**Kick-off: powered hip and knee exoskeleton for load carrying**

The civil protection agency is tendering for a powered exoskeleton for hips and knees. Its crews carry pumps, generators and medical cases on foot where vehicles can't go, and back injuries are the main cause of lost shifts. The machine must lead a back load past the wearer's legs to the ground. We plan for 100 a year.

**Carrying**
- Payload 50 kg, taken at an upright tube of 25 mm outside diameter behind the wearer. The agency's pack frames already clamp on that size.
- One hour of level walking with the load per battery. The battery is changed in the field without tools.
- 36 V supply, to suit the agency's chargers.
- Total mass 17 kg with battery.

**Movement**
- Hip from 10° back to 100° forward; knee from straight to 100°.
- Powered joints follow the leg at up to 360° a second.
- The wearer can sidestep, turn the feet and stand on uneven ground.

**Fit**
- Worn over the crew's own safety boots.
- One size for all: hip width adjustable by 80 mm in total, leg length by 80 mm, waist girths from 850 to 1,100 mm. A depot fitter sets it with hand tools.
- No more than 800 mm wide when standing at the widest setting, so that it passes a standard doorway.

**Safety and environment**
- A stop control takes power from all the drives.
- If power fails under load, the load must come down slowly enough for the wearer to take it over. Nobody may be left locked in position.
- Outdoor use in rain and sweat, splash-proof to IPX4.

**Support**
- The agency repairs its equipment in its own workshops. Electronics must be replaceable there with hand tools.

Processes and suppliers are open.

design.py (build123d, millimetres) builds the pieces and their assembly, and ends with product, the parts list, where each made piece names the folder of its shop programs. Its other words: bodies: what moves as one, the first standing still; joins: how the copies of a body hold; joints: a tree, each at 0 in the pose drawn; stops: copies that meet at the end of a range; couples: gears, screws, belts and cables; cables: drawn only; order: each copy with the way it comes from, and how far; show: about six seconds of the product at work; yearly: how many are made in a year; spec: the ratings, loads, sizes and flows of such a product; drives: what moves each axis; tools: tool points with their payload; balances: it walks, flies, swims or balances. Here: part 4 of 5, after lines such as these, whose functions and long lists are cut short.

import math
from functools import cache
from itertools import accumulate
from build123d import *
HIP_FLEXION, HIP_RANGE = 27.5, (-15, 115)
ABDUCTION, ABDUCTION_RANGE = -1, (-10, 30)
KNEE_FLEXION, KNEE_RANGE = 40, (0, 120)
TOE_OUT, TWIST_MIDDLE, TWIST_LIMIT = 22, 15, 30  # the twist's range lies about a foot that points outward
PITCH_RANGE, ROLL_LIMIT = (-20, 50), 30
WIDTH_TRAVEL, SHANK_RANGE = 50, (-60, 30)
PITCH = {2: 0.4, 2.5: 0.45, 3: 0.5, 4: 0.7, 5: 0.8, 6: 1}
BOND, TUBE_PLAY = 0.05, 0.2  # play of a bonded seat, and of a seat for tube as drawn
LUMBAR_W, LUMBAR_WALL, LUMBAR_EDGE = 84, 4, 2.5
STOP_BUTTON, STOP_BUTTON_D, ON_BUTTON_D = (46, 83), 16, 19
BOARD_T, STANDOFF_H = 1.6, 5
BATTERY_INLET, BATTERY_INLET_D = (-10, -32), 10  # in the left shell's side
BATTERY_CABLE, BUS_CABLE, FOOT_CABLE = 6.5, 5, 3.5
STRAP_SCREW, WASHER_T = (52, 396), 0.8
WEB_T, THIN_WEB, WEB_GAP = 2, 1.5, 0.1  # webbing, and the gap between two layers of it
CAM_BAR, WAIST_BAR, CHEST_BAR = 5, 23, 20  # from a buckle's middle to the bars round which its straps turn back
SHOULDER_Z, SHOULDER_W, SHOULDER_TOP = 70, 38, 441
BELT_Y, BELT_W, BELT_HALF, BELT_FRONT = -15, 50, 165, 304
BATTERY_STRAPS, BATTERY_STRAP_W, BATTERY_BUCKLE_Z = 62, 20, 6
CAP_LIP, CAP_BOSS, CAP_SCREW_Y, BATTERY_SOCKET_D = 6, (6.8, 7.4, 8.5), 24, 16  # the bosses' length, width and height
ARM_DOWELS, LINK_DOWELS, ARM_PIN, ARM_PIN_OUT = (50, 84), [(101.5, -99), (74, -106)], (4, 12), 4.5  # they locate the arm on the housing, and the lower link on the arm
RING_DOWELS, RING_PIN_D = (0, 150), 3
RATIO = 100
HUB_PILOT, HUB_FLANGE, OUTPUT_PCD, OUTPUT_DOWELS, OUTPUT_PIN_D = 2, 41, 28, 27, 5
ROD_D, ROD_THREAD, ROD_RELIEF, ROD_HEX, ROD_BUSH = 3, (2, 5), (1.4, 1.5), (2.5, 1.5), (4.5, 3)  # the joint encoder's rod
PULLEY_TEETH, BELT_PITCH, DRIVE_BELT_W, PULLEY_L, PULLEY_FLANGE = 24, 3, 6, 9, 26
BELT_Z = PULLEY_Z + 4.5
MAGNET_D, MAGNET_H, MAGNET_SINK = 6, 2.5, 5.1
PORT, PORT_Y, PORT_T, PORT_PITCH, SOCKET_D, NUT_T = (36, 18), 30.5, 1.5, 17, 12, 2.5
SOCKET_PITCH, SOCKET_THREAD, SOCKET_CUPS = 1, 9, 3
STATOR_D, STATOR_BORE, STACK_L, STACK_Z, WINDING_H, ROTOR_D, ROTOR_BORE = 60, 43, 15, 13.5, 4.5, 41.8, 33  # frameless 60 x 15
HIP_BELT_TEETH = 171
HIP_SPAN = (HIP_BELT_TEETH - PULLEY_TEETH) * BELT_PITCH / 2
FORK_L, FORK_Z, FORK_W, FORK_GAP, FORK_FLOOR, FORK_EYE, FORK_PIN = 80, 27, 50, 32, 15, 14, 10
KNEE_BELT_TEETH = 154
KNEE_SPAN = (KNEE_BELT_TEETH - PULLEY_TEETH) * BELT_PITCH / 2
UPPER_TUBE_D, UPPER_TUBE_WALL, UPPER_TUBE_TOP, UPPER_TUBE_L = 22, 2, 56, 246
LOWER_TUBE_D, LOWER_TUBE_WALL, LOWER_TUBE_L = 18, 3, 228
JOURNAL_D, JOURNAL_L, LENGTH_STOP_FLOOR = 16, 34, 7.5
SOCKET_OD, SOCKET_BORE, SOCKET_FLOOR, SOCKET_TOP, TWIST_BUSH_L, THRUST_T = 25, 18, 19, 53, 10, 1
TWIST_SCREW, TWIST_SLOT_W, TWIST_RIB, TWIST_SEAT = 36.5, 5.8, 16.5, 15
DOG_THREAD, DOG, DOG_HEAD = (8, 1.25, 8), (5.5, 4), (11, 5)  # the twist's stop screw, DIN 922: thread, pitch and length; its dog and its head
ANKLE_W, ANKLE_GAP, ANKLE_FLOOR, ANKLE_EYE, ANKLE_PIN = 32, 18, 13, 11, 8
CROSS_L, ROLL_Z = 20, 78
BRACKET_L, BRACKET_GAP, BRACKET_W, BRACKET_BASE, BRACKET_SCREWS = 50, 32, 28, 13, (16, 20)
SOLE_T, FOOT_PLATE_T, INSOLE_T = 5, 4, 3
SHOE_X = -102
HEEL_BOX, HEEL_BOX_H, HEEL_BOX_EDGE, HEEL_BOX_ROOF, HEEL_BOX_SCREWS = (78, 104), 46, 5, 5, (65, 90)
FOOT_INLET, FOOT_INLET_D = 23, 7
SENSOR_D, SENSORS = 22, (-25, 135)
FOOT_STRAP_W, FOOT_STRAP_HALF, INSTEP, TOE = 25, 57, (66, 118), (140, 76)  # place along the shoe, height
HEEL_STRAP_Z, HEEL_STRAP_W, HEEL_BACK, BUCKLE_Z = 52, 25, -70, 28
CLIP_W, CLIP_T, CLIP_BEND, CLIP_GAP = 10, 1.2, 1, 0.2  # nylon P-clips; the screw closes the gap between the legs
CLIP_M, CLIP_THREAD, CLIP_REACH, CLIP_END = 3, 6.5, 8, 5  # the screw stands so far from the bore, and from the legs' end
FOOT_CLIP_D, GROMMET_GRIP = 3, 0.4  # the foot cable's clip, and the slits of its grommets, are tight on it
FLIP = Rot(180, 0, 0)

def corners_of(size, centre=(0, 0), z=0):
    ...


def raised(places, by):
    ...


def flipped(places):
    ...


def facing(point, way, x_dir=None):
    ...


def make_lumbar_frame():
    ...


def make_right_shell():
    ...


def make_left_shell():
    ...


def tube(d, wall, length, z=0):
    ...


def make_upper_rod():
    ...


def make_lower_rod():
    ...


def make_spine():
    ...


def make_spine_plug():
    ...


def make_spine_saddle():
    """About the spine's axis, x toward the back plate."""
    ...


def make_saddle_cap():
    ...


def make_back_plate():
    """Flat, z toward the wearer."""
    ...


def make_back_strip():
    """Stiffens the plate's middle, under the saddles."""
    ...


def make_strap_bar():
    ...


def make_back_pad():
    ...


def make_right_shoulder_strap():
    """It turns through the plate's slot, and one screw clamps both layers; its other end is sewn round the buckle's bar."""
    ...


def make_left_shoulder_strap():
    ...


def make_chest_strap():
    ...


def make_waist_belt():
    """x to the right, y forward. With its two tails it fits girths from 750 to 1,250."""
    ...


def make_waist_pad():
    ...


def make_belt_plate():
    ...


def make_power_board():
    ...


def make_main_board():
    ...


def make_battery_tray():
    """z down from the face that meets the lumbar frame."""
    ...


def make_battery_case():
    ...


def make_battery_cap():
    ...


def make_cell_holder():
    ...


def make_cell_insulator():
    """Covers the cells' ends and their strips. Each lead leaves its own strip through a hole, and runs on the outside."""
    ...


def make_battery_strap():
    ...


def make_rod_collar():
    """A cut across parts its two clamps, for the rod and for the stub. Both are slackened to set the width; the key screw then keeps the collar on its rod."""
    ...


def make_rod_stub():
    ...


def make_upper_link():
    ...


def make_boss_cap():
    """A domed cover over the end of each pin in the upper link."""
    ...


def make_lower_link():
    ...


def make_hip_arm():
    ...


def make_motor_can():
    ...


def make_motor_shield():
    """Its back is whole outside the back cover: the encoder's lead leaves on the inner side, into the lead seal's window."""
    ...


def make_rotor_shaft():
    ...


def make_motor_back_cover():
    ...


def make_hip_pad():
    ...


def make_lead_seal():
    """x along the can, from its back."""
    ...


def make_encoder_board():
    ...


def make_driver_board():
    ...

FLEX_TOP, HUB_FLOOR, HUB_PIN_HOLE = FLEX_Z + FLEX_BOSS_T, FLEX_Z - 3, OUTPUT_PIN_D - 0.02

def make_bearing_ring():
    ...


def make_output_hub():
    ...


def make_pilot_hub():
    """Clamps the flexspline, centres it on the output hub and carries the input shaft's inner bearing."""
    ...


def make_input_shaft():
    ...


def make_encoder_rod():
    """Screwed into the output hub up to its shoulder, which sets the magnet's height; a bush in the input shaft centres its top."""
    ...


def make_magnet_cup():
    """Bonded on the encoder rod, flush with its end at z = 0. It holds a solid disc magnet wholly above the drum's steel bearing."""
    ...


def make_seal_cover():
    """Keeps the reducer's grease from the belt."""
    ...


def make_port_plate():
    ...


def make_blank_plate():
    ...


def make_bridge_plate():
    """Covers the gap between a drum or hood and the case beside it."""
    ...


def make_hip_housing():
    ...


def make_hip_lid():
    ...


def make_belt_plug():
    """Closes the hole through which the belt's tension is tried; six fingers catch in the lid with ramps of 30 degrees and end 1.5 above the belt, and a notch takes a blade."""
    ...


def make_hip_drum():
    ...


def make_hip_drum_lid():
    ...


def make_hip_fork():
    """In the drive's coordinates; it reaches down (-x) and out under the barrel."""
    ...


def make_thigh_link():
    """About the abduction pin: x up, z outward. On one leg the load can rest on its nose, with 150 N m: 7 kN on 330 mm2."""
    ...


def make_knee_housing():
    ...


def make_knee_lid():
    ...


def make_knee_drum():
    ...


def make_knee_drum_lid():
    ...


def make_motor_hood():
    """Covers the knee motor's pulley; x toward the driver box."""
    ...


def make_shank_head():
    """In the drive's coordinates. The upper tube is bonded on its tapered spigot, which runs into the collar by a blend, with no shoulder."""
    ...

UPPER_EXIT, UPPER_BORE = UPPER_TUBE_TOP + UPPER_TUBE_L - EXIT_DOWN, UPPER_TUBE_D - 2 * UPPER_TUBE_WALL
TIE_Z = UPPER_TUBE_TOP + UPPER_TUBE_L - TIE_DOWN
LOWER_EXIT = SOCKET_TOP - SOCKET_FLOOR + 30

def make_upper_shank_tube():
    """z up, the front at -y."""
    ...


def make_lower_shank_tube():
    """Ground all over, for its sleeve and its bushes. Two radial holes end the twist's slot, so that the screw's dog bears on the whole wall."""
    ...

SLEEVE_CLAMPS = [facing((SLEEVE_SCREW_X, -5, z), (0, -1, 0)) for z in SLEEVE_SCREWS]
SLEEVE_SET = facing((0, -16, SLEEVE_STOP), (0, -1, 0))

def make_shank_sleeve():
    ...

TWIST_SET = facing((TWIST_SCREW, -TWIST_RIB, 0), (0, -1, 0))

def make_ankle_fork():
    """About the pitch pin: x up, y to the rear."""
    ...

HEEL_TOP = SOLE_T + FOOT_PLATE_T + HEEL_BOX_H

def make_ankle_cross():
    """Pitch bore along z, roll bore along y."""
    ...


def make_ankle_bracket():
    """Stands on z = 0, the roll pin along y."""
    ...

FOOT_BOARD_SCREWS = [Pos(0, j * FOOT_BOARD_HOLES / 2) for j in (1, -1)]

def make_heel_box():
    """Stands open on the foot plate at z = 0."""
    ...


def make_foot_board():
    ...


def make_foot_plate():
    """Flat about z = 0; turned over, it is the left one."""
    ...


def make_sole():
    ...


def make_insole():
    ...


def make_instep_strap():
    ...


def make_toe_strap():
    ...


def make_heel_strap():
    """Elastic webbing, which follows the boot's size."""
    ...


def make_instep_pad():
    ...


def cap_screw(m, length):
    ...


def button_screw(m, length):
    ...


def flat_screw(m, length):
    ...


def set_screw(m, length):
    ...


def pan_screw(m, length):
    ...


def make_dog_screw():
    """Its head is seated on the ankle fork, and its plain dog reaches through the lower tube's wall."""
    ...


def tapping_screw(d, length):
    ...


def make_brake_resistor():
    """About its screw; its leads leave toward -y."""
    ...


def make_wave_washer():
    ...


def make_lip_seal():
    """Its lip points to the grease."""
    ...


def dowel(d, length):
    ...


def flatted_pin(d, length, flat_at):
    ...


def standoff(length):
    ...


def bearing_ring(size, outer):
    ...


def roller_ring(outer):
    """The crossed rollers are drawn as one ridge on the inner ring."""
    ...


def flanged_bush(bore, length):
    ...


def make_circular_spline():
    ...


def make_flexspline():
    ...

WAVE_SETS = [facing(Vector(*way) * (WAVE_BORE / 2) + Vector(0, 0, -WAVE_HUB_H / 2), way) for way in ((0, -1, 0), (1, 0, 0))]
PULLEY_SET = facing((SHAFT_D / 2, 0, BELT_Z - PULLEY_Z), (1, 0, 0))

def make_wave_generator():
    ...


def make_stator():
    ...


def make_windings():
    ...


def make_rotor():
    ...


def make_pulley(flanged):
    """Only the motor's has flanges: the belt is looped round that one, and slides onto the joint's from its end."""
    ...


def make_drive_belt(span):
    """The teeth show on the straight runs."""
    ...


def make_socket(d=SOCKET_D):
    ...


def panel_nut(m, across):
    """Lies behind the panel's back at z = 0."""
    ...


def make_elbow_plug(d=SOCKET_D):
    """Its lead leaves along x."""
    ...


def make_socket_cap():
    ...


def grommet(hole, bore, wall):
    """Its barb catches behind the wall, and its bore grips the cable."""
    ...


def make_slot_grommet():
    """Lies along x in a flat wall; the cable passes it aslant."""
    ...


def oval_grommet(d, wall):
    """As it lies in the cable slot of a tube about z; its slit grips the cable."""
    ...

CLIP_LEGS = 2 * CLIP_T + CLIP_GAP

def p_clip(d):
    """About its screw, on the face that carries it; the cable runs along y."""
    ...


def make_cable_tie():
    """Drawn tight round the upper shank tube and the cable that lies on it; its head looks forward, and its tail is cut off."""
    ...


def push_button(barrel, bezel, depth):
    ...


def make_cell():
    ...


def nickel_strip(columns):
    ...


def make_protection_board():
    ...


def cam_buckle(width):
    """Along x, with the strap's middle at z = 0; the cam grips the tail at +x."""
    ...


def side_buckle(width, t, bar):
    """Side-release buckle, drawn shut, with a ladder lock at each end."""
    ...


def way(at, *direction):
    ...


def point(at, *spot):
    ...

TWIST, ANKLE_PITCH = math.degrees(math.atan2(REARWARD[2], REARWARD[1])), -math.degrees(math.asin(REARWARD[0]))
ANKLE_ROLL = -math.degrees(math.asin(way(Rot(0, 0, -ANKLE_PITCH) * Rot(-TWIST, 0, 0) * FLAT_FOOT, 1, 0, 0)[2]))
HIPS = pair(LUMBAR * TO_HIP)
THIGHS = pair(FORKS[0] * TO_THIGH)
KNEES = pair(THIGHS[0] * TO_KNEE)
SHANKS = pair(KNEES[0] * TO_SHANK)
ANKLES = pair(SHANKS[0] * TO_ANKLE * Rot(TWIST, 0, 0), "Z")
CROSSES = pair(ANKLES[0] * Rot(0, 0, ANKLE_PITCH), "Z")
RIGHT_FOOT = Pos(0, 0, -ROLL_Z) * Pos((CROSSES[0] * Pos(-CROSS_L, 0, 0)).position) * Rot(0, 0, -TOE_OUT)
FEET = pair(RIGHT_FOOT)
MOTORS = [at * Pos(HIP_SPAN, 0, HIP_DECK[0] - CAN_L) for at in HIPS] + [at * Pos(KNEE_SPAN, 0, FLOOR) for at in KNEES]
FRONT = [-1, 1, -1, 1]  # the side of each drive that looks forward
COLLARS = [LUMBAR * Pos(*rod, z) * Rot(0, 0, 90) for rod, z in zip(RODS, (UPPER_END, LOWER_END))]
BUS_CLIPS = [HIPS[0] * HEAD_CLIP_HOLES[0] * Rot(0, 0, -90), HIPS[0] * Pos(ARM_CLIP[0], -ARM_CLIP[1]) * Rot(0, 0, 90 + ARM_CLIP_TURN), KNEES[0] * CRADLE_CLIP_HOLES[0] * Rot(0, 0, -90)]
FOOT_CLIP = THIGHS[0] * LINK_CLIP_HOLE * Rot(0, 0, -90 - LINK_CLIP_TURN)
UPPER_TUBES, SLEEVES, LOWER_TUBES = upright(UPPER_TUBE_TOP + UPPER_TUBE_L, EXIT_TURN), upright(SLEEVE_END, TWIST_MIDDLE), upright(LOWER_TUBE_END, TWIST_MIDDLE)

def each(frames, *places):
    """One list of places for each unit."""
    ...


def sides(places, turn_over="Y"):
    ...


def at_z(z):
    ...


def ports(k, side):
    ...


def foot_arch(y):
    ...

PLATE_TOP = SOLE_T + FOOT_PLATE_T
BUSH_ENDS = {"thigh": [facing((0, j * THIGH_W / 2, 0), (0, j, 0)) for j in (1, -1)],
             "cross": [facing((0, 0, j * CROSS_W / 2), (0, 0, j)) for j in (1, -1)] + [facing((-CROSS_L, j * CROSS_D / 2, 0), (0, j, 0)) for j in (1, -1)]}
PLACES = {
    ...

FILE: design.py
    "Yellow cap": [ports(k, -FRONT[k])[:1] for k in (2, 3)],
    "Red cap": [ports(k, -FRONT[k])[1:] for k in (2, 3)],
    # shanks and ankles
    "Shank head": each(SHANKS),
    "Upper shank tube": each(UPPER_TUBES),
    "Shank sleeve": each(SLEEVES),
    "Sleeve screw": each(SLEEVES, *SLEEVE_CLAMPS),
    "Length stop screw": each(SLEEVES, SLEEVE_SET * at_z(-0.3)),
    "Lower shank tube": each(LOWER_TUBES),
    "Upper shank grommet": each(UPPER_TUBES, at_z(UPPER_EXIT)),
    "Lower shank grommet": each(LOWER_TUBES, at_z(LOWER_EXIT)),
    "Ankle fork": each(ANKLES),
    "Thrust washer": each(ANKLES, facing((SOCKET_FLOOR, 0, 0), (1, 0, 0))),
    "Twist bush": each(ANKLES, *[facing((x, 0, 0), (1, 0, 0)) for x in (SOCKET_FLOOR + THRUST_T, SOCKET_TOP - TWIST_BUSH_L)]),
    "Twist stop screw": each(ANKLES, TWIST_SET),
    "Pitch pin": each(ANKLES, facing((0, 0, -ANKLE_W / 2), (0, 0, 1), (0, 1, 0))),
    "Ankle cross": each(CROSSES),
    "Ankle bush": each(CROSSES, *BUSH_ENDS["cross"]),
    # feet
    "Roll pin": each(FEET, facing((0, -BRACKET_L / 2, ROLL_Z), (0, 1, 0), (0, 0, 1))),
    "Ankle bracket": each(FEET, at_z(HEEL_TOP)),
    "Bracket screw": each(FEET, *flipped(corners_of(BRACKET_SCREWS, z=HEEL_TOP - HEEL_BOX_ROOF))),
    "Heel box": each(FEET, at_z(PLATE_TOP)),
    "Heel box screw": each(FEET, *flipped(corners_of(HEEL_BOX_SCREWS, z=SOLE_T))),
    "Foot grommet": each(FEET, Pos(FOOT_INLET, 0, HEEL_TOP)),
    "Foot standoff": each(FEET, *raised(FOOT_BOARD_SCREWS, PLATE_TOP)),
    "Foot board": each(FEET, at_z(PLATE_TOP + STANDOFF_H)),
    "Foot board screw": each(FEET, *raised(FOOT_BOARD_SCREWS, PLATE_TOP + STANDOFF_H + BOARD_T)),
    "Sole": sides([RIGHT_FOOT * at_z(SOLE_T / 2)], "Z"),
    "Foot plate": sides([RIGHT_FOOT * at_z(SOLE_T + FOOT_PLATE_T / 2)], "Z"),
    "Insole": sides([RIGHT_FOOT * at_z(PLATE_TOP + INSOLE_T / 2)], "Z"),
    "Load button": sides([RIGHT_FOOT * Pos(SHOE_X, y, PLATE_TOP) for y in SENSORS]),
    "Instep strap": sides([RIGHT_FOOT * foot_arch(INSTEP[0])], "Z"),
    "Instep pad": sides([RIGHT_FOOT * foot_arch(INSTEP[0])], "Z"),
    "Toe strap": sides([RIGHT_FOOT * foot_arch(TOE[0])], "Z"),
    "Heel strap": sides([RIGHT_FOOT * Pos(SHOE_X, 0, HEEL_STRAP_Z)], "X"),
    "Foot buckle": sides([RIGHT_FOOT * facing((SHOE_X - FOOT_STRAP_HALF, y, BUCKLE_Z), (-1, 0, 0), (0, 0, 1)) for y, _ in (INSTEP, TOE)]),
    # cables
    "Bus cable clip": sides(BUS_CLIPS),
    "Foot cable clip": sides([FOOT_CLIP]),
    "Clip screw": sides(raised([*BUS_CLIPS, FOOT_CLIP], CLIP_LEGS)),
    "Cable tie": sides([UPPER_TUBES[0] * at_z(TIE_Z)], "Z"),
}


def placed(name, piece):
    return [at * piece for unit in PLACES[name] for at in unit]


if __name__ == "__main__":
    assembly = Compound(children=[
        *placed("Lumbar frame", make_lumbar_frame()),  # Lumbar frame
        *placed("Right shell", make_right_shell()),  # Right shell
        *placed("Left shell", make_left_shell()),  # Left shell
        *placed("Upper rod", make_upper_rod()),  # Upper rod
        *placed("Lower rod", make_lower_rod()),  # Lower rod
        *placed("Spine", make_spine()),  # Spine
        *placed("Spine plug", make_spine_plug()),  # Spine plug
        *placed("Frame set screw", set_screw(5, 8)),  # Frame set screw
        *placed("Shell standoff", standoff(22)),  # Shell standoff
        *placed("Shell screw", flat_screw(3, 10)),  # Shell screw
        *placed("Trunk standoff", standoff(STANDOFF_H)),  # Trunk standoff
        *placed("Trunk board screw", button_screw(3, 5)),  # Trunk board screw
        *placed("Power board", make_power_board()),  # Power board
        *placed("Main board", make_main_board()),  # Main board
        *placed("Stop button", push_button(STOP_BUTTON_D, 19, 20)),  # Stop button
        *placed("Stop button nut", panel_nut(STOP_BUTTON_D, 19)),  # Stop button nut
        *placed("Brake resistor", make_brake_resistor()),  # Brake resistor
        *placed("Resistor screw", button_screw(3, 10)),  # Resistor screw
        *placed("Trunk grommet", make_slot_grommet()),  # Trunk grommet
        *placed("Battery grommet", grommet(BATTERY_INLET_D, BATTERY_CABLE, LUMBAR_WALL)),  # Battery grommet
        *placed("Spine saddle", make_spine_saddle()),  # Spine saddle
        *placed("Saddle cap", make_saddle_cap()),  # Saddle cap
        *placed("Saddle screw", cap_screw(4, 12)),  # Saddle screw
        *placed("Back plate", make_back_plate()),  # Back plate
        *placed("Back strip", make_back_strip()),  # Back strip
        *placed("Back plate screw", button_screw(4, 12)),  # Back plate screw
        *placed("Back pad", make_back_pad()),  # Back pad
        *placed("Right shoulder strap", make_right_shoulder_strap()),  # Right shoulder strap
        *placed("Left shoulder strap", make_left_shoulder_strap()),  # Left shoulder strap
        *placed("Strap bar", make_strap_bar()),  # Strap bar
        *placed("Strap washer", tube(9, 2.35, WASHER_T)),  # Strap washer
        *placed("Strap screw", button_screw(4, 10)),  # Strap screw
        *placed("Chest strap", make_chest_strap()),  # Chest strap
        *placed("Chest buckle", side_buckle(SHOULDER_W, THIN_WEB, CHEST_BAR)),  # Chest buckle
        *placed("Waist belt", make_waist_belt()),  # Waist belt
        *placed("Waist pad", make_waist_pad()),  # Waist pad
        *placed("Waist buckle", side_buckle(BELT_W, WEB_T, WAIST_BAR)),  # Waist buckle
        *placed("Belt plate", make_belt_plate()),  # Belt plate
        *placed("Belt screw", button_screw(4, 8)),  # Belt screw
        *placed("Battery tray", make_battery_tray()),  # Battery tray
        *placed("Tray screw", flat_screw(4, 10)),  # Tray screw
        *placed("Battery case", make_battery_case()),  # Battery case
        *placed("Battery cap", make_battery_cap()),  # Battery cap
        *placed("Battery screw", tapping_screw(2.9, 9.5)),  # Battery screw
        *placed("Cell", make_cell()),  # Cell
        *placed("Cell holder", make_cell_holder()),  # Cell holder
        *placed("Series strip", nickel_strip(2)),  # Series strip
        *placed("End strip", nickel_strip(1)),  # End strip
        *placed("Cell insulator", make_cell_insulator()),  # Cell insulator
        *placed("Protection board", make_protection_board()),  # Protection board
        *placed("On button", push_button(ON_BUTTON_D, 22, 24)),  # On button
        *placed("On button nut", panel_nut(ON_BUTTON_D, 22)),  # On button nut
        *placed("Battery socket", make_socket(BATTERY_SOCKET_D)),  # Battery socket
        *placed("Battery socket nut", panel_nut(BATTERY_SOCKET_D, 19)),  # Battery socket nut
        *placed("Battery plug", make_elbow_plug(BATTERY_SOCKET_D)),  # Battery plug
        *placed("Battery strap", make_battery_strap()),  # Battery strap
        *placed("Battery buckle", cam_buckle(BATTERY_STRAP_W)),  # Battery buckle
        *placed("Rod collar", make_rod_collar()),  # Rod collar
        *placed("Collar screw", cap_screw(4, 16)),  # Collar screw
        *placed("Collar key screw", button_screw(4, 6)),  # Collar key screw
        *placed("Width stop screw", set_screw(4, 8)),  # Width stop screw
        *placed("Rod stub", make_rod_stub()),  # Rod stub
        *placed("Stub pin", dowel(8, 16)),  # Stub pin
        *placed("Link pin", dowel(8, 12)),  # Link pin
        *placed("Upper link", make_upper_link()),  # Upper link
        *placed("Upper stub screw", button_screw(4, 16)),  # Upper stub screw
        *placed("Upper link screw", button_screw(4, 20)),  # Upper link screw
        *placed("Boss cap", make_boss_cap()),  # Boss cap
        *placed("Lower link", make_lower_link()),  # Lower link
        *placed("Lower stub screw", cap_screw(4, 16)),  # Lower stub screw
        *placed("Lower link screw", button_screw(5, 16)),  # Lower link screw
        *placed("Hip arm", make_hip_arm()),  # Hip arm
        *placed("Arm pin", dowel(*ARM_PIN)),  # Arm pin
        *placed("Hip arm screw", button_screw(5, 14)),  # Hip arm screw
        *placed("Motor can", make_motor_can()),  # Motor can
        *placed("Motor shield", make_motor_shield()),  # Motor shield
        *placed("Rotor shaft", make_rotor_shaft()),  # Rotor shaft
        *placed("Stator", make_stator()),  # Stator
        *placed("Windings", make_windings()),  # Windings
        *placed("Rotor", make_rotor()),  # Rotor
        *placed("Front bearing outer ring", bearing_ring("698", True)),  # Front bearing outer ring
        *placed("Front bearing inner ring", bearing_ring("698", False)),  # Front bearing inner ring
        *placed("Rear bearing outer ring", bearing_ring("688", True)),  # Rear bearing outer ring
        *placed("Rear bearing inner ring", bearing_ring("688", False)),  # Rear bearing inner ring
        *placed("Wave washer", make_wave_washer()),  # Wave washer
        *placed("Shield screw", cap_screw(2.5, 8)),  # Shield screw
        *placed("Rotor magnet", dowel(MAGNET_D, MAGNET_H)),  # Rotor magnet
        *placed("Encoder board", make_encoder_board()),  # Encoder board
        *placed("Encoder screw", pan_screw(2, 4)),  # Encoder screw
        *placed("Lead seal", make_lead_seal()),  # Lead seal
        *placed("Motor pulley", make_pulley(True)),  # Motor pulley
        *placed("Joint pulley", make_pulley(False)),  # Joint pulley
        *placed("Pulley screw", set_screw(3, 5)),  # Pulley screw
        *placed("Output bearing outer ring", roller_ring(True)),  # Output bearing outer ring
        *placed("Output bearing inner ring", roller_ring(False)),  # Output bearing inner ring
        *placed("Bearing ring", make_bearing_ring()),  # Bearing ring
        *placed("Ring pin", dowel(RING_PIN_D, 6)),  # Ring pin
        *placed("Ring screw", flat_screw(3, 8)),  # Ring screw
        *placed("Output hub", make_output_hub()),  # Output hub
        *placed("Pilot hub", make_pilot_hub()),  # Pilot hub
        *placed("Input shaft", make_input_shaft()),  # Input shaft
        *placed("Circular spline", make_circular_spline()),  # Circular spline
        *placed("Flexspline", make_flexspline()),  # Flexspline
        *placed("Wave generator", make_wave_generator()),  # Wave generator
        *placed("Pilot bearing outer ring", bearing_ring("686", True)),  # Pilot bearing outer ring
        *placed("Pilot bearing inner ring", bearing_ring("686", False)),  # Pilot bearing inner ring
        *placed("Drum bearing outer ring", bearing_ring("688", True)),  # Drum bearing outer ring
        *placed("Drum bearing inner ring", bearing_ring("688", False)),  # Drum bearing inner ring
        *placed("Spline screw", cap_screw(3, 16)),  # Spline screw
        *placed("Flexspline screw", cap_screw(5, 12)),  # Flexspline screw
        *placed("Wave screw", set_screw(3, 5)),  # Wave screw
        *placed("Seal cover", make_seal_cover()),  # Seal cover
        *placed("Lip seal", make_lip_seal()),  # Lip seal
        *placed("Rod bush", tube(ROD_BUSH[0], (ROD_BUSH[0] - ROD_D - BOND) / 2, ROD_BUSH[1])),  # Rod bush
        *placed("Encoder rod", make_encoder_rod()),  # Encoder rod
        *placed("Magnet cup", make_magnet_cup()),  # Magnet cup
        *placed("Rod magnet", dowel(MAGNET_D, MAGNET_H)),  # Rod magnet
        *placed("Drum screw", button_screw(3, 20)),  # Drum screw
        *placed("Output pin", dowel(OUTPUT_PIN_D, 10)),  # Output pin
        *placed("Output screw", cap_screw(4, 12)),  # Output screw
        *placed("Driver standoff", standoff(STANDOFF_H)),  # Driver standoff
        *placed("Driver board", make_driver_board()),  # Driver board
        *placed("Driver screw", button_screw(3, 5)),  # Driver screw
        *placed("Port plate", make_port_plate()),  # Port plate
        *placed("Blank plate", make_blank_plate()),  # Blank plate
        *placed("Socket", make_socket()),  # Socket
        *placed("Service socket", make_socket()),  # Service socket
        *placed("Socket nut", panel_nut(SOCKET_D, 14)),  # Socket nut
        *placed("Plug", make_elbow_plug()),  # Plug
        *placed("Bridge plate", make_bridge_plate()),  # Bridge plate
        *placed("Hip housing", make_hip_housing()),  # Hip housing
        *placed("Hip lid", make_hip_lid()),  # Hip lid
        *placed("Hip drum", make_hip_drum()),  # Hip drum
        *placed("Hip belt", make_drive_belt(HIP_SPAN)),  # Hip belt
        *placed("Hip motor screw", cap_screw(2.5, 12)),  # Hip motor screw
        *placed("Hip lid screw", flat_screw(3, 8)),  # Hip lid screw
        *placed("Belt plug", make_belt_plug()),  # Belt plug
        *placed("Hip drum lid", make_hip_drum_lid()),  # Hip drum lid
        *placed("Hip drum lid screw", button_screw(2.5, 6)),  # Hip drum lid screw
        *placed("Hip bridge screw", button_screw(2.5, 8)),  # Hip bridge screw
        *placed("Motor back cover", make_motor_back_cover()),  # Motor back cover
        *placed("Back cover screw", cap_screw(4, 8)),  # Back cover screw
        *placed("Hip pad", make_hip_pad()),  # Hip pad
        *placed("Hip fork", make_hip_fork()),  # Hip fork

        *placed("Abduction pin", flatted_pin(FORK_PIN, FORK_W, (3 * FORK_W + FORK_GAP) / 4)),  # Abduction pin
        *placed("Pin screw", set_screw(3, 5)),  # Pin screw
        *placed("Thigh link", make_thigh_link()),  # Thigh link
        *placed("Thigh bush", flanged_bush(FORK_PIN, 12)),  # Thigh bush
        *placed("Thigh screw", cap_screw(5, 16)),  # Thigh screw
        *placed("Knee housing", make_knee_housing()),  # Knee housing
        *placed("Knee lid", make_knee_lid()),  # Knee lid
        *placed("Knee drum", make_knee_drum()),  # Knee drum
        *placed("Knee belt", make_drive_belt(KNEE_SPAN)),  # Knee belt
        *placed("Knee motor screw", cap_screw(4, 10)),  # Knee motor screw
        *placed("Knee lid screw", button_screw(3, 8)),  # Knee lid screw
        *placed("Screen screw", button_screw(3, 6)),  # Screen screw
        *placed("Knee drum lid", make_knee_drum_lid()),  # Knee drum lid
        *placed("Knee drum lid screw", button_screw(2.5, 6)),  # Knee drum lid screw
        *placed("Motor hood", make_motor_hood()),  # Motor hood
        *placed("Hood screw", cap_screw(2.5, 20)),  # Hood screw
        *placed("Knee bridge screw", cap_screw(2.5, 25)),  # Knee bridge screw
        *placed("Yellow cap", make_socket_cap()),  # Yellow cap
        *placed("Red cap", make_socket_cap()),  # Red cap
        *placed("Shank head", make_shank_head()),  # Shank head
        *placed("Upper shank tube", make_upper_shank_tube()),  # Upper shank tube
        *placed("Shank sleeve", make_shank_sleeve()),  # Shank sleeve
        *placed("Sleeve screw", cap_screw(4, 12)),  # Sleeve screw
        *placed("Length stop screw", set_screw(4, 8)),  # Length stop screw
        *placed("Lower shank tube", make_lower_shank_tube()),  # Lower shank tube
        *placed("Upper shank grommet", oval_grommet(UPPER_TUBE_D, UPPER_TUBE_WALL)),  # Upper shank grommet
        *placed("Lower shank grommet", oval_grommet(LOWER_TUBE_D, LOWER_TUBE_WALL)),  # Lower shank grommet
        *placed("Ankle fork", make_ankle_fork()),  # Ankle fork
        *placed("Thrust washer", tube(SOCKET_BORE - 0.2, 3.9, THRUST_T)),  # Thrust washer
        *placed("Twist bush", tube(SOCKET_BORE, (SOCKET_BORE - JOURNAL_D - BOND) / 2, TWIST_BUSH_L)),  # Twist bush
        *placed("Twist stop screw", make_dog_screw()),  # Twist stop screw
        *placed("Pitch pin", flatted_pin(ANKLE_PIN, ANKLE_W, (3 * ANKLE_W + ANKLE_GAP) / 4)),  # Pitch pin
        *placed("Ankle cross", make_ankle_cross()),  # Ankle cross
        *placed("Ankle bush", flanged_bush(ANKLE_PIN, 7.5)),  # Ankle bush
        *placed("Roll pin", flatted_pin(ANKLE_PIN, BRACKET_L, (BRACKET_L - BRACKET_GAP) / 4)),  # Roll pin
        *placed("Ankle bracket", make_ankle_bracket()),  # Ankle bracket
        *placed("Bracket screw", cap_screw(4, 12)),  # Bracket screw
        *placed("Heel box", make_heel_box()),  # Heel box
        *placed("Heel box screw", button_screw(4, 10)),  # Heel box screw
        *placed("Foot grommet", grommet(FOOT_INLET_D, FOOT_CABLE, HEEL_BOX_ROOF)),  # Foot grommet
        *placed("Foot standoff", standoff(STANDOFF_H)),  # Foot standoff
        *placed("Foot board", make_foot_board()),  # Foot board
        *placed("Foot board screw", button_screw(3, 5)),  # Foot board screw
        *placed("Sole", make_sole()),  # Sole
        *placed("Foot plate", make_foot_plate()),  # Foot plate
        *placed("Insole", make_insole()),  # Insole
        *placed("Load button", dowel(SENSOR_D, INSOLE_T)),  # Load button
        *placed("Instep strap", make_instep_strap()),  # Instep strap
        *placed("Instep pad", make_instep_pad()),  # Instep pad
        *placed("Toe strap", make_toe_strap()),  # Toe strap
        *placed("Heel strap", make_heel_strap()),  # Heel strap
        *placed("Foot buckle", cam_buckle(FOOT_STRAP_W)),  # Foot buckle
        *placed("Bus cable clip", p_clip(BUS_CABLE)),  # Bus cable clip
        *placed("Foot cable clip", p_clip(FOOT_CLIP_D)),  # Foot cable clip
        *placed("Clip screw", cap_screw(CLIP_M, 8)),  # Clip screw
        *placed("Cable tie", make_cable_tie()),  # Cable tie
    ])


# ================================================================ the pieces
AL6061, AL7075, AL5052 = "aluminium 6061-T6", "aluminium 7075-T6", "aluminium 5052-H32"
SILVER, LIGHT, GREY = "aluminium", "#d9d9de anodised aluminium", "#8e8f94 anodised aluminium"
DARK, BLACK, CLOTH = "#4a4b4f anodised aluminium", "#1c1c1e anodised aluminium", "#262628 fabric"
MOTOR = "frameless torque motor 60 x 15, bore 33, 0.75 N m, 2.1 N m peak, winding in parallel for 36 V, 20 A, 8000 rpm, with thermistor"
ROLLERS = "crossed roller bearing 35 x 60 x 10, split outer ring, sealed, 7.64 kN"
REDUCER = f"strain wave reducer, high-torque cup component set 20, {RATIO} to 1, 52 N m"
COMPOSITE = "mild steel strip with sintered bronze and PTFE lining"
BATTERY_CONTACTS, BUS_CONTACTS = "keyed, 2 power contacts 30 A", "key G, 2 power contacts 15 A and 2 signal contacts"
CAN_STEEL = "steel DC01"


def made(folder, material, finish, screwed=None):
    return {"folder": folder, "material": material, "finish": finish, **({"threads": screwed} if screwed else {})}


def standard(name, finish=None):
    return {"bought": name, **({"finish": finish} if finish else {})}


def unit(name, material, finish, grams, tapped_holes=None):
    return {"bought": name, "material": material, "finish": finish, "grams": grams, **({"threads": tapped_holes} if tapped_holes else {})}


def threads(places, length):
    return [{"male": False, "d": 3, "pitch": PITCH[3], "from": point(at, 0, 0, 0), "to": point(at, 0, 0, length)} for at in places]


def spacer(length):
    ends = [{"male": True, "d": 3, "pitch": PITCH[3], "from": (0, 0, 0), "to": (0, 0, -6)}, *threads([at_z(length) * FLIP], min(8, length - 0.6))]
    return unit(f"hexagon standoff M3 x {length}, male and female", "brass", "nickel", round(0.3 + 0.18 * length, 1), ends)


def fine_thread(male, m, pitch, length):
    return [{"male": male, "d": m, "pitch": pitch, "from": (0, 0, 0), "to": (0, 0, -length)}]


def thin_nut(m, pitch, grams):
    return unit(f"panel nut M{m} x {pitch}", "brass", "nickel", grams, fine_thread(False, m, pitch, NUT_T))


def drive_belt(teeth):
    return {**unit(f"timing belt 3MGT, 6 wide, endless, {teeth * BELT_PITCH} long, {teeth} teeth", "rubber", "black rubber", round(0.04 * teeth, 1)), "flexible": True}


def nylon_clip(d):
    return {**unit(f"nylon P-clip {d} mm, {CLIP_W} wide, M{CLIP_M}, black", "pa6", "black plastic", round(0.1 + 0.1 * d, 1)), "flexible": True}


def pivot_pin(d, length):
    return unit(f"hardened ground pin {d} h6 x {length} with a set-screw flat, steel", "hardened steel, 60 HRC", "ground steel", round(0.00615 * d * d * length, 1))


def rod_thread(male, top, length):
    return [{"male": male, "d": ROD_THREAD[0], "pitch": PITCH[ROD_THREAD[0]], "from": (0, 0, top), "to": (0, 0, top - length)}]


def socket(d, contacts):
    return unit(f"push-pull panel socket {d} mm, {contacts}", "brass", "nickel", round(0.075 * d * d), fine_thread(True, d, SOCKET_PITCH, SOCKET_THREAD))


def plug(d, contacts):
    return unit(f"push-pull elbow plug {d} mm, {contacts}", "brass", "black plastic", round(0.09 * d * d))


PIECES = {
    "Lumbar frame": made("lumbar_frame", AL6061, LIGHT),
    "Right shell": made("right_shell", AL6061, LIGHT),
    "Left shell": made("left_shell", AL6061, LIGHT),
    "Upper rod": made("upper_rod", AL6061, BLACK),
    "Lower rod": made("lower_rod", AL6061, BLACK),
    "Spine": made("spine", AL6061, GREY),
    "Spine plug": made("spine_plug", AL6061, SILVER),
    "Frame set screw": standard("ISO4026 M5x8"),
    "Shell standoff": spacer(22),
    "Shell screw": standard("ISO10642 M3x10", "stainless steel"),
    "Trunk standoff": spacer(STANDOFF_H),
    "Trunk board screw": standard("ISO7380 M3x5"),
    "Power board": made("power_board", "FR4", "green"),
    "Main board": made("main_board", "FR4", "green"),
    "Stop button": unit("latching stop push button 16 mm, red ring, sealed, two normally closed contacts, 3 A", "aluminium", "#c8321e paint", 12, fine_thread(True, STOP_BUTTON_D, 1, 12)),
    "Stop button nut": thin_nut(STOP_BUTTON_D, 1, 2.4),
    "Brake resistor": unit("thick-film brake resistor 6.8 ohm, 100 W, TO-247, insulated", "ceramic in moulded epoxy", "black plastic", 4),
    "Resistor screw": standard("ISO7380 M3x10"),
    "Trunk grommet": unit("oval grommet for a 9 x 25 slot, 4 mm wall, grips a 5 mm cable", "rubber", "black rubber", 0.9),
    "Battery grommet": unit("strain relief grommet, 10 mm hole, 4 mm wall, grips a 6.5 mm cable", "rubber", "black rubber", 0.5),
    "Spine saddle": made("spine_saddle", AL6061, SILVER),
    "Saddle cap": made("saddle_cap", AL6061, SILVER),
    "Saddle screw": standard("ISO4762 M4x12", "stainless steel"),
    "Back plate": made("back_plate", AL5052, "#55565a paint"),
    "Back strip": made("back_strip", AL5052, "#2a2a2c paint"),
    "Back plate screw": standard("ISO7380 M4x12"),
    "Back pad": made("back_pad", "foam", CLOTH),
    "Right shoulder strap": made("right_shoulder_strap", "fabric", CLOTH),
    "Left shoulder strap": made("left_shoulder_strap", "fabric", CLOTH),
    "Strap bar": made("strap_bar", "stainless steel 304", "stainless steel"),
    "Strap washer": standard("ISO7089 M4", "blackened steel"),
    "Strap screw": standard("ISO7380 M4x10"),
    "Chest strap": made("chest_strap", "fabric", CLOTH),
    "Chest buckle": unit("side-release buckle with two ladder locks, for 38 mm webbing", "pom", "black plastic", 14),
    "Waist belt": made("waist_belt", "fabric", CLOTH),
    "Waist pad": made("waist_pad", "foam", CLOTH),
    "Waist buckle": unit("side-release buckle with two ladder locks, for 50 mm webbing", "pom", "black plastic", 23),
    "Belt plate": made("belt_plate", AL5052, SILVER),
    "Belt screw": standard("ISO7380 M4x8"),
    "Battery tray": made("battery_tray", AL5052, BLACK),
    "Tray screw": standard("ISO10642 M4x10"),
    "Battery case": made("battery_case", "PA12", "#dedcd8 paint"),
    "Battery cap": made("battery_cap", "PA12", "#dedcd8 paint"),
    "Battery screw": standard("TAPPING 2.9x9.5"),
    "Cell": unit("lithium-ion cell 18650 for welded packs, 3.6 V 3 Ah, 15 A", CAN_STEEL, "#2f8f5a paint", 46),
    "Cell holder": made("cell_holder", "PA12", "black plastic"),
    "Series strip": unit("nickel-plated cell strip 0.2 mm for 2 x 2 cells", "steel DC01", "nickel", 1.1),
    "End strip": unit("nickel-plated cell strip 0.2 mm for 2 cells", "steel DC01", "nickel", 0.4),
    "Cell insulator": made("cell_insulator", "card", "#3c5a46 paper"),
    "Protection board": unit("lithium protection board (BMS) 10S 36 V 30 A with 40 A fuse, balancing and thermistor, its leads on plugs", "FR4", "green", 32),
    "On button": unit("sealed on button 19 mm, latching, with flying leads, 3 A", "stainless steel", "stainless steel", 18, fine_thread(True, ON_BUTTON_D, 1, 12)),
    "On button nut": thin_nut(ON_BUTTON_D, 1, 2.9),
    "Battery socket": socket(BATTERY_SOCKET_D, BATTERY_CONTACTS),
    "Battery socket nut": thin_nut(BATTERY_SOCKET_D, SOCKET_PITCH, 2.4),
    "Battery plug": plug(BATTERY_SOCKET_D, BATTERY_CONTACTS),
    "Battery strap": made("battery_strap", "fabric", CLOTH),
    "Battery buckle": unit("cam buckle for 20 mm webbing", "zinc", "#5b9be6 paint", 12),
    "Rod collar": made("rod_collar", AL6061, BLACK),
    "Collar screw": standard("ISO4762 M4x16", "stainless steel"),
    "Collar key screw": standard("ISO7380 M4x6"),
    "Width stop screw": standard("ISO4026 M4x8"),
    "Rod stub": made("rod_stub", AL7075, BLACK),
    "Stub pin": standard("ISO2338 8x16"),
    "Link pin": standard("ISO2338 8x12"),
    "Upper link": made("upper_link", AL7075, BLACK),
    "Upper stub screw": standard("ISO7380 M4x16", "stainless steel"),
    "Upper link screw": standard("ISO7380 M4x20", "stainless steel"),
    "Boss cap": made("boss_cap", "PA12", "black plastic"),
    "Lower link": made("lower_link", AL7075, BLACK),
    "Lower stub screw": standard("ISO4762 M4x16"),
    "Lower link screw": standard("ISO7380 M5x16", "stainless steel"),
    "Hip arm": made("hip_arm", AL7075, GREY),
    "Arm pin": standard("ISO2338 4x12"),
    "Hip arm screw": standard("ISO7380 M5x14"),
    "Motor can": made("motor_can", AL6061, SILVER),
    "Motor shield": made("motor_shield", AL6061, SILVER),
    "Rotor shaft": made("rotor_shaft", "stainless steel 303", "stainless steel"),
    "Stator": unit(MOTOR, "laminated silicon steel", "steel", 114),
    "Windings": unit(MOTOR, "copper, potted", "copper", 70),
    "Rotor": unit(MOTOR, "steel ring with neodymium magnets", "nickel", 57),
    "Front bearing outer ring": standard("BEARING 698"),
    "Front bearing inner ring": standard("BEARING 698"),
    "Rear bearing outer ring": standard("BEARING 688"),
    "Rear bearing inner ring": standard("BEARING 688"),
    "Wave washer": {**unit("wave spring washer for bearing 625, 15.6 x 12.8 x 0.2, 20 N", "spring steel", "bright steel", 0.1), "flexible": True},
    "Shield screw": standard("ISO4762 M2.5x8"),
    "Rotor magnet": unit("diametric disc magnet 6 x 2.5", "neodymium", "nickel", 0.5),
    "Encoder board": made("encoder_board", "FR4", "green"),
    "Encoder screw": standard("ISO7045 M2x4"),
    "Lead seal": made("lead_seal", "foam", "black rubber"),
    "Motor pulley": unit("timing pulley 3MGT, 24 teeth, 6 mm belt, bore 8, hubless, two flanges", "aluminium 6061", "aluminium", 8, threads([PULLEY_SET], 7)),
    "Joint pulley": unit("timing pulley 3MGT, 24 teeth, 6 mm belt, bore 8, no flanges", "aluminium 6061", "aluminium", 6.5, threads([PULLEY_SET], 7)),
    "Pulley screw": standard("ISO4026 M3x5"),
    "Output bearing outer ring": unit(ROLLERS, "bearing steel", "ground steel", 75),
    "Output bearing inner ring": unit(ROLLERS, "bearing steel", "ground steel", 55),
    "Bearing ring": made("bearing_ring", AL7075, GREY),
    "Ring pin": standard("ISO2338 3x6"),
    "Ring screw": standard("ISO10642 M3x8"),
    "Output hub": made("output_hub", "alloy steel 42CrMo4", "blackened steel", rod_thread(False, HUB_FLOOR, ROD_THREAD[1] + 1)),
    "Pilot hub": made("pilot_hub", "alloy steel 42CrMo4", "blackened steel"),
    "Input shaft": made("input_shaft", "stainless steel 303", "stainless steel"),
    "Circular spline": unit(REDUCER, "cast iron", "grey steel", 100),
    "Flexspline": unit(REDUCER, "alloy steel", "bright steel", 40),
    "Wave generator": unit(REDUCER, "bearing steel", "bright steel", 105, threads(WAVE_SETS, 5.4)),
    "Pilot bearing outer ring": standard("BEARING 686"),
    "Pilot bearing inner ring": standard("BEARING 686"),
    "Drum bearing outer ring": standard("BEARING 688"),
    "Drum bearing inner ring": standard("BEARING 688"),
    "Spline screw": standard("ISO4762 M3x16"),
    "Flexspline screw": standard("ISO4762 M5x12"),
    "Wave screw": standard("ISO4026 M3x5"),
    "Seal cover": made("seal_cover", AL7075, SILVER),
    "Lip seal": unit("shaft seal 10 x 14 x 3, one lip, for grease", "rubber NBR", "black rubber", 0.4),
    "Rod bush": unit("plain plastic bush 3 x 4.5 x 3", "filled pa6 with solid lubricant", "dark grey plastic", 0.04),
    "Encoder rod": made("encoder_rod", "stainless steel 303", "stainless steel", rod_thread(True, -ROD_RELIEF[1], ROD_THREAD[1] - ROD_RELIEF[1])),
    "Magnet cup": made("magnet_cup", "stainless steel 303", "stainless steel"),
    "Rod magnet": unit("diametric disc magnet 6 x 2.5", "neodymium", "nickel", 0.5),
    "Drum screw": standard("ISO7380 M3x20"),
    "Output pin": standard("ISO2338 5x10"),
    "Output screw": standard("ISO4762 M4x12"),
    "Driver standoff": spacer(STANDOFF_H),
    "Driver board": made("driver_board", "FR4", "green"),
    "Driver screw": standard("ISO7380 M3x5"),
    "Port plate": made("port_plate", "ABS", "black plastic"),
    "Blank plate": made("blank_plate", "ABS", "black plastic"),
    "Socket": socket(SOCKET_D, BUS_CONTACTS),
    "Service socket": socket(SOCKET_D, "key B, which the bus plugs do not enter, 4 signal contacts"),
    "Socket nut": thin_nut(SOCKET_D, SOCKET_PITCH, 1.2),
    "Plug": plug(SOCKET_D, BUS_CONTACTS),
    "Bridge plate": made("bridge_plate", AL5052, SILVER),
    "Hip housing": made("hip_housing", AL6061, DARK),
    "Hip lid": made("hip_lid", AL6061, DARK),
    "Hip drum": made("hip_drum", AL6061, BLACK),
    "Hip belt": drive_belt(HIP_BELT_TEETH),
    "Hip motor screw": standard("ISO4762 M2.5x12"),
    "Hip lid screw": standard("ISO10642 M3x8"),
    "Belt plug": made("belt_plug", "PA12", "white plastic"),
    "Hip drum lid": made("hip_drum_lid", AL5052, DARK),
    "Hip drum lid screw": standard("ISO7380 M2.5x6"),
    "Hip bridge screw": standard("ISO7380 M2.5x8", "stainless steel"),
    "Motor back cover": made("motor_back_cover", AL6061, SILVER),
    "Back cover screw": standard("ISO4762 M4x8"),
    "Hip pad": made("hip_pad", "foam", CLOTH),
    "Hip fork": made("hip_fork", AL7075, SILVER),
    "Abduction pin": pivot_pin(FORK_PIN, FORK_W),
    "Pin screw": standard("ISO4026 M3x5"),
    "Thigh link": made("thigh_link", AL7075, BLACK),
    "Thigh bush": unit("flanged composite bush 10 x 12 x 12, flange 18", COMPOSITE, "tin-plated steel", 4.17),
    "Thigh screw": standard("ISO4762 M5x16"),
    "Knee housing": made("knee_housing", AL6061, DARK),
    "Knee lid": made("knee_lid", AL6061, SILVER),
    "Knee drum": made("knee_drum", AL6061, SILVER),
    "Knee belt": drive_belt(KNEE_BELT_TEETH),
    "Knee motor screw": standard("ISO4762 M4x10"),
    "Knee lid screw": standard("ISO7380 M3x8", "stainless steel"),
    "Screen screw": standard("ISO7380 M3x6", "stainless steel"),
    "Knee drum lid": made("knee_drum_lid", AL5052, GREY),
    "Knee drum lid screw": standard("ISO7380 M2.5x6", "stainless steel"),
    "Motor hood": made("motor_hood", AL6061, SILVER),
    "Hood screw": standard("ISO4762 M2.5x20"),
    "Knee bridge screw": standard("ISO4762 M2.5x25", "stainless steel"),
    "Yellow cap": unit("dust cap for a 12 mm push-pull socket, yellow", "TPE", "#d8b020 plastic", 0.6),
    "Red cap": unit("dust cap for a 12 mm push-pull socket, red", "TPE", "#c0281e plastic", 0.6),
    "Shank head": made("shank_head", AL7075, DARK),
    "Upper shank tube": made("upper_shank_tube", AL7075, BLACK),
    "Shank sleeve": made("shank_sleeve", AL6061, SILVER),
    "Sleeve screw": standard("ISO4762 M4x12", "stainless steel"),
    "Length stop screw": standard("ISO4026 M4x8"),
    "Lower shank tube": made("lower_shank_tube", AL7075, BLACK),
    "Upper shank grommet": unit("oval grommet for a 6.5 x 30.5 slot, 2 mm wall, grips a 3.5 mm cable", "rubber", "black rubber", 0.5),
    "Lower shank grommet": unit("oval grommet for a 6.5 x 30.5 slot, 3 mm wall, grips a 3.5 mm cable", "rubber", "black rubber", 0.5),
    "Ankle fork": made("ankle_fork", AL7075, SILVER),
    "Thrust washer": unit("plain thrust washer 10 x 18 x 1, plastic", "filled pa6 with solid lubricant", "dark grey plastic", 0.3),
    "Twist bush": unit("wrapped composite bush 16 x 18 x 10", COMPOSITE, "tin-plated steel", 4),
    "Twist stop screw": unit("slotted pan head screw with dog point, DIN 922 M8 x 8, dog 5.5 x 4", "steel, class 8.8", "blackened steel", 7.2, fine_thread(True, *DOG_THREAD)),
    "Pitch pin": pivot_pin(ANKLE_PIN, ANKLE_W),
    "Ankle cross": made("ankle_cross", AL7075, SILVER),
    "Ankle bush": unit("flanged composite bush 8 x 10 x 7.5, flange 15", COMPOSITE, "tin-plated steel", 2.33),
    "Roll pin": pivot_pin(ANKLE_PIN, BRACKET_L),
    "Ankle bracket": made("ankle_bracket", AL7075, SILVER),
    "Bracket screw": standard("ISO4762 M4x12"),
    "Heel box": made("heel_box", AL6061, BLACK),
    "Heel box screw": standard("ISO7380 M4x10"),
    "Foot grommet": unit("strain relief grommet, 7 mm hole, 5 mm wall, grips a 3.5 mm cable", "rubber", "black rubber", 0.3),
    "Foot standoff": spacer(STANDOFF_H),
    "Foot board": made("foot_board", "FR4", "green"),
    "Foot board screw": standard("ISO7380 M3x5"),
    "Sole": made("sole", "rubber NR", "black rubber"),
    "Foot plate": made("foot_plate", AL7075, DARK),
    "Insole": made("insole", "rubber NR", "black rubber"),
    "Load button": unit("thin load button 22 x 3, 1 kN, resistive force sensor", "stainless steel", "stainless steel", 6),
    "Instep strap": made("instep_strap", "fabric", CLOTH),
    "Instep pad": made("instep_pad", "foam", "#1c35c8 fabric"),
    "Toe strap": made("toe_strap", "fabric", CLOTH),
    "Heel strap": made("heel_strap", "fabric", CLOTH),
    "Foot buckle": unit("cam buckle for 25 mm webbing", "zinc", "steel", 14),
    "Bus cable clip": nylon_clip(BUS_CABLE),
    "Foot cable clip": nylon_clip(FOOT_CLIP_D),
    "Clip screw": standard(f"ISO4762 M{CLIP_M}x8 with thread lock"),
    "Cable tie": {**unit("cable tie 2.5 x 150, nylon, 80 N", "pa66", "black plastic", 0.3), "flexible": True},
}

# ================================================================ bodies
SIDES, UNITS = ["right", "left"], ["Hip", "Hip", "Knee", "Knee"]
DRIVE_NAMES = [f"{side} {joint}" for joint in ("hip", "knee") for side in SIDES]


def copies(name, k=0):
    """The names of a piece's copies in its unit k."""
    last = list(accumulate(len(unit) for unit in PLACES[name]))[k]
    return [f"{name}-{n + 1}" for n in range(last - len(PLACES[name][k]), last)]


def one(name, k=0):
    return copies(name, k)[0]


def of(k, *names):
    return [copy for name in names for copy in copies(name, k)]


def drive_case(k):
    """What stands still in a drive."""
    return (of(k, "Motor can", "Motor shield", "Stator", "Windings", "Front bearing outer ring", "Rear bearing outer ring", "Wave washer", "Shield screw", "Output bearing outer ring", "Bearing ring", "Ring pin", "Ring screw",
               "Circular spline", "Spline screw", "Seal cover", "Lip seal", "Lead seal", "Drum bearing outer ring", "Drum screw", "Driver standoff", "Driver board", "Driver screw", "Port plate", "Socket", "Socket nut", "Plug", "Bridge plate")
            + of(k, "Encoder board", "Encoder screw") + of(k + 4, "Encoder board", "Encoder screw")
            + of(k % 2, *[f"{UNITS[k]} {part}" for part in ("housing", "lid", "drum", "belt", "motor screw", "lid screw", "drum lid", "drum lid screw", "bridge screw")]))


def drive_output(k):
    return of(k, "Output hub", "Pilot hub", "Output bearing inner ring", "Pilot bearing outer ring", "Flexspline", "Flexspline screw", "Encoder rod", "Magnet cup", "Rod magnet", "Output pin", "Output screw")


BODIES = {"trunk": ["Lumbar frame-1"]}
for s, side in enumerate(SIDES):
    clips, clip_screws = of(s, "Bus cable clip", "Foot cable clip"), copies("Clip screw", s)  # two on the carrier, two on the thigh
    BODIES |= {
        f"{side} carrier": drive_case(s) + of(s, "Rod stub", "Stub pin", "Link pin", "Upper link", "Upper stub screw", "Upper link screw", "Boss cap", "Lower link", "Lower stub screw", "Lower link screw", "Hip arm",
                                              "Arm pin", "Hip arm screw", "Belt plug", "Blank plate", "Motor back cover", "Back cover screw", "Hip pad") + clips[:2] + clip_screws[:2],
        f"{side} fork": drive_output(s) + of(s, "Hip fork", "Abduction pin", "Pin screw"),
        f"{side} thigh": (drive_case(s + 2) + of(s + 4, "Port plate", "Socket nut") + clips[2:] + clip_screws[2:]
                          + of(s, "Thigh link", "Thigh bush", "Thigh screw", "Motor hood", "Hood screw", "Screen screw", "Service socket", "Yellow cap", "Red cap")),
        f"{side} shank": drive_output(s + 2) + of(s, "Shank head", "Upper shank tube", "Upper shank grommet", "Shank sleeve", "Sleeve screw", "Length stop screw", "Cable tie"),
        f"{side} lower shank": of(s, "Lower shank tube", "Lower shank grommet"),
        f"{side} ankle": of(s, "Ankle fork", "Thrust washer", "Twist bush", "Twist stop screw", "Pitch pin") + of(s + 2, "Pin screw"),
        f"{side} cross": of(s, "Ankle cross", "Ankle bush"),
        f"{side} foot": of(s, "Roll pin", "Ankle bracket", "Bracket screw", "Heel box", "Heel box screw", "Foot grommet", "Foot standoff", "Foot board", "Foot board screw", "Sole", "Foot plate", "Insole",
                           "Load button", "Instep strap", "Instep pad", "Toe strap", "Heel strap", "Foot buckle") + of(s + 4, "Pin screw")}
for k, name in enumerate(DRIVE_NAMES):
    BODIES |= {
        f"{name} rotor": of(k, "Rotor shaft", "Rotor", "Front bearing inner ring", "Rear bearing inner ring", "Rotor magnet", "Motor pulley", "Pulley screw"),
        f"{name} input": of(k, "Input shaft", "Wave generator", "Wave screw", "Pilot bearing inner ring", "Drum bearing inner ring", "Rod bush", "Joint pulley") + of(k + 4, "Pulley screw")}
CASES = [f"{side} {body}" for body in ("carrier", "thigh") for side in SIDES]


# ================================================================ joints
def joint(s, name, kind, on, moves, frame, axis, limits=None, drawn=0, **more):
    """A joint given by its frame on the right side; the left one is its mirror image."""
    (x, y, z), (i, j, k), flip = point(frame, 0, 0, 0), way(frame, *axis), -1 if s else 1
    span = {"range": [round(limit - drawn, 1) for limit in limits]} if limits else {}
    return {"name": f"{SIDES[s]} {name}", "type": kind, "on": on if on == "trunk" else f"{SIDES[s]} {on}", "moves": f"{SIDES[s]} {moves}", "at": [flip * x, y, z],
            "axis": [flip * i, j, k] if kind == "slide" else [i, flip * j, flip * k], **span, **more}


def leg_joints(s):
    """The drives' ranges are the controller's; the lugs stop hip and knee 2 to 3 degrees beyond them."""
    raised_leg = {f"{SIDES[s]} hip": 35, f"{SIDES[s]} knee": 50}
    leg = [joint(s, "width", "slide", "trunk", "carrier", COLLARS[0], (0, 0, 1), (0, WIDTH_TRAVEL), holds_by=[one("Rod collar", s), one("Rod stub", s)]),
           joint(s, "hip", "hinge", "carrier", "fork", HIPS[0], (0, 0, 1), HIP_RANGE, HIP_FLEXION),
           joint(s, "abduction", "hinge", "fork", "thigh", THIGHS[0], (0, 1, 0), ABDUCTION_RANGE, ABDUCTION, holds_by="hand", after=raised_leg),
           joint(s, "knee", "hinge", "thigh", "shank", KNEES[0], (0, 0, -1), KNEE_RANGE, KNEE_FLEXION),
           joint(s, "length", "slide", "shank", "lower shank", SLEEVES[0], (0, 0, -1), SHANK_RANGE, holds_by=[one("Shank sleeve", s), one("Lower shank tube", s)], after=raised_leg),
           joint(s, "twist", "hinge", "lower shank", "ankle", ANKLES[0] * Pos(TWIST_SCREW, 0, 0), (1, 0, 0), (-TWIST_LIMIT, TWIST_LIMIT), TWIST + TWIST_MIDDLE, holds_by="hand", after=raised_leg),
           joint(s, "ankle pitch", "hinge", "ankle", "cross", ANKLES[0], (0, 0, 1), PITCH_RANGE, ANKLE_PITCH, holds_by="hand", after=raised_leg),
           joint(s, "ankle roll", "hinge", "cross", "foot", CROSSES[0] * Pos(-CROSS_L, 0, 0), (0, 1, 0), (-ROLL_LIMIT, ROLL_LIMIT), ANKLE_ROLL, holds_by="hand", after=raised_leg)]
    for name, case, frame, motor, z in (("hip", "carrier", HIPS[0], MOTORS[0], 1), ("knee", "thigh", KNEES[0], MOTORS[2], -1)):
        leg += [joint(s, f"{name} input", "hinge", case, f"{name} input", frame * at_z(BELT_Z), (0, 0, z)), joint(s, f"{name} rotor", "hinge", case, f"{name} rotor", motor * at_z(STACK_Z), (0, 0, z))]
    return leg


JOINTS = leg_joints(0) + leg_joints(1)
RANGES = {entry["name"]: entry.get("range") for entry in JOINTS}
STOPS = [{"joint": f"{side} {name}", "at": end, "between": [one(a, s), one(b, s)]} for s, side in enumerate(SIDES)
         for name, a, b in (("width", "Width stop screw", "Rod stub"), ("abduction", "Thigh link", "Hip fork"), ("length", "Length stop screw", "Lower shank tube"),
                            ("twist", "Twist stop screw", "Lower shank tube"), ("ankle pitch", "Ankle cross", "Ankle fork"), ("ankle roll", "Ankle cross", "Ankle bracket"))
         for end in RANGES[f"{side} {name}"]]
COUPLES = [couple for k, name in enumerate(DRIVE_NAMES) for couple in (
    {"follows": f"{name} input", "drive": name, "ratio": -RATIO, "between": of(k, "Wave generator", "Flexspline"), "unit": True},
    {"follows": f"{name} rotor", "drive": f"{name} input", "between": of(k, "Motor pulley", "Joint pulley"), "belt": one(f"{UNITS[k]} belt", k % 2)})]
# The torques are the reducer's limits (the motor gives them with 20 A and 41 A), and the speed is the 6000 rpm to which the controller holds the motor; a leg's supply gives the peak up to 150 degrees a second.
# The stance as drawn is the unloaded one. 50 kg is carried with the shanks set short and the knees at 12.6 degrees: on two legs a hip then holds 33 N m, and a knee 15 while the wearer keeps the trunk
# upright, or 34 if the hips do; on one leg a hip holds 65, and a knee 29 or 67. On stairs, in a deep bend, or under a pack that hangs behind the spine, the wearer leans and carries what is over.
RATING = {"rated": 52, "peak": 107, "speed": 360}


# ================================================================ joins
def joined(how, k, *pairs):
    """Each copy of a pair's first piece to its second; a piece is a name, or a name and its own unit."""
    joins = []
    for a, b in pairs:
        firsts, seconds = [copies(*name) if isinstance(name, tuple) else copies(name, k) for name in (a, b)]
        joins += [[copy, seconds[n if len(seconds) == len(firsts) else 0], how] for n, copy in enumerate(firsts)]
    return joins


SHOULDER_STRAPS = of(0, "Right shoulder strap", "Left shoulder strap")
# Screws in metal, but for the clamps' own, go in with threadlocker. A bead of silicone closes the lids of the drives, the backs of the motors, the seam, groove and tube holes of the shells,
# and the sensors' slot in each heel box. Neither is drawn
JOINS = (joined("glue", 0, ("Upper rod", "Lumbar frame"), ("Lower rod", "Lumbar frame"), ("Spine", "Lumbar frame"), ("Spine plug", "Spine"), ("Back pad", "Back plate"), ("Waist pad", "Waist belt"))
         + [[cell, holder, "glue"] for cell in copies("Cell") for holder in copies("Cell holder")]
         + [[sheet, strip, "glue"] for sheet, strip in zip(copies("Cell insulator"), copies("Series strip"))]
         + joined("clamp", 0, ("Saddle cap", "Spine"))
         + joined("press", 0, ("Battery plug", "Battery socket"))  # all plugs latch in their sockets, and their sleeves free them
         + joined("snap", 0, ("Trunk grommet", "Right shell"), (("Trunk grommet", 1), "Left shell"), ("Battery grommet", "Left shell"))
         + [["Protection board-1", holder, "snap"] for holder in copies("Cell holder")]  # under a hook on each
         + joined("tie", 0, ("Chest strap", "Waist belt"))  # by its sewn eye
         + joined("tie", 0, ("Waist buckle", "Waist belt"), ("Chest buckle", "Chest strap"), ("Battery buckle", "Battery strap"))  # the webbing turns back round the buckles' bars
         + [[buckle, webbing, "tie"] for buckle, webbing in zip(copies("Chest buckle"), SHOULDER_STRAPS)]
         + joined("tie", 0, ("Battery strap", "Battery case"), ("Battery strap", "Battery tray"))  # drawn tight round both by its buckle
         + [[strip, cell, "weld"] for n, strip in enumerate(copies("Series strip")) for cell in copies("Cell")[2 * n:2 * n + 4]]
         + [[strip, cell, "weld"] for strip, cells in zip(copies("End strip"), (copies("Cell")[:2], copies("Cell")[-2:])) for cell in cells])
for k in range(4):
    JOINS += (joined("glue", k, ("Stator", "Motor can"), ("Rotor", "Rotor shaft"), ("Rotor magnet", "Rotor shaft"), ("Magnet cup", "Encoder rod"), ("Rod magnet", "Magnet cup"),
                     ("Lead seal", (f"{UNITS[k]} housing", k % 2)))
              + joined("press", k, ("Front bearing outer ring", "Motor can"), ("Output pin", "Output hub"), ("Plug", "Socket"))
              + joined("press", k, ("Ring pin", "Bearing ring"))
              + joined("press", k, ("Lip seal", "Seal cover"), ("Rod bush", "Input shaft"))  # sold oversize, drawn at the size of their bores
              + joined("press", k, ("Front bearing inner ring", "Rotor shaft"), ("Rear bearing inner ring", "Rotor shaft"), ("Output bearing inner ring", "Output hub"))  # k5 seats, drawn at size
              + joined("press", k, ("Pilot bearing inner ring", "Input shaft"), ("Drum bearing inner ring", "Input shaft")))  # j5 seats, drawn at size
for s in range(2):
    JOINS += ([[collar, rod, "clamp"] for collar, rod in zip(copies("Rod collar", s), ("Upper rod-1", "Lower rod-1"))]
              + [[pin, plate, "press"] for pin, plate in zip(copies("Link pin", s), of(s, "Lower link", "Upper link"))]
              + [[cap, port, "press"] for cap, port in zip(of(s, "Yellow cap", "Red cap"), copies("Service socket", s))]
              + [[buckle, webbing, "tie"] for buckle, webbing in zip(copies("Foot buckle", s), of(s, "Instep strap", "Toe strap"))]
              + joined("press", s, ("Stub pin", "Upper link"), ("Arm pin", "Hip arm"))
              + joined("press", s, ("Thigh bush", "Thigh link"), ("Twist bush", "Ankle fork"), ("Ankle bush", "Ankle cross"))  # sold oversize, drawn at the size of their H7 bores
              + joined("snap", s, ("Belt plug", "Hip lid"), ("Foot grommet", "Heel box"), ("Upper shank grommet", "Upper shank tube"), ("Lower shank grommet", "Lower shank tube"))
              + joined("glue", s, ("Boss cap", "Upper link"), ("Blank plate", "Hip housing"), ("Hip pad", "Motor back cover"), ("Upper shank tube", "Shank head"), ("Shank sleeve", "Upper shank tube"), ("Sole", "Foot plate"),
                       ("Insole", "Foot plate"))
              + joined("press", s, ("Load button", "Insole"))  # the insole's holes are cut under size, drawn at the size of the sensors
              + joined("glue", s, ("Instep strap", "Foot plate"), ("Toe strap", "Foot plate"))  # the plate's slots carry them, and the glue only keeps them from creeping round
              + joined("tie", s, ("Cable tie", "Upper shank tube"))
              + joined("sew", s, ("Instep pad", "Instep strap"), ("Heel strap", "Instep strap")))

# ================================================================ order of assembly
UP, DOWN = (0, 0, 1), (0, 0, -1)


def first(name, k=0):
    return [{"put": [one(name, k)]}]


def come(names, direction, travel):
    return [{"put": names, "from": direction, "travel": travel}]


def fit(name, k, travel, along=UP):
    """Brings a unit's copies in, each along its own axis; those that come the same way share a step."""
    steps = {}
    for copy, at in zip(copies(name, k), PLACES[name][k]):
        steps.setdefault(tuple(v + 0 for v in way(at, *along)), []).append(copy)
    return [step for direction, names in steps.items() for step in come(names, direction, travel)]


def bearing(name, k, direction, travel):
    return come(of(k, f"{name} bearing outer ring", f"{name} bearing inner ring"), direction, travel)


def aside(name, steps, direction, travel):
    return [{"group": name, "steps": steps}] + come([f"@{name}"], direction, travel)


def threaded(names):
    return [{"put": [name], "in_place": "threaded"} for name in names]


def buckled(buckles, straps):
    return [{"put": [buckle], "along": webbing} for buckle, webbing in zip(buckles, straps)]


def motor_steps(k):
    back = way(MOTORS[k], *DOWN)
    rotor = first("Rotor shaft", k) + fit("Rotor", k, 40) + fit("Rotor magnet", k, 8, DOWN) + bearing("Rear", k, back, 10)
    return (first("Motor can", k) + bearing("Front", k, back, 35) + come(of(k, "Stator", "Windings"), back, 28) + aside(f"{DRIVE_NAMES[k]} rotor", rotor, back, 50) + fit("Wave washer", k, 6, DOWN) + fit("Motor shield", k, 12, DOWN)
            + fit("Shield screw", k, 14) + fit("Encoder board", k, 8, DOWN) + fit("Encoder screw", k, 8) + fit("Motor pulley", k, 16) + fit("Pulley screw", k, 10))


def sockets(k):
    """Units 4 and 5 are the knees' rear ones."""
    return fit("Port plate", k, 6) + (fit("Socket", k, 22) if k < 4 else fit("Service socket", k - 4, 22)) + fit("Socket nut", k, 16, DOWN)
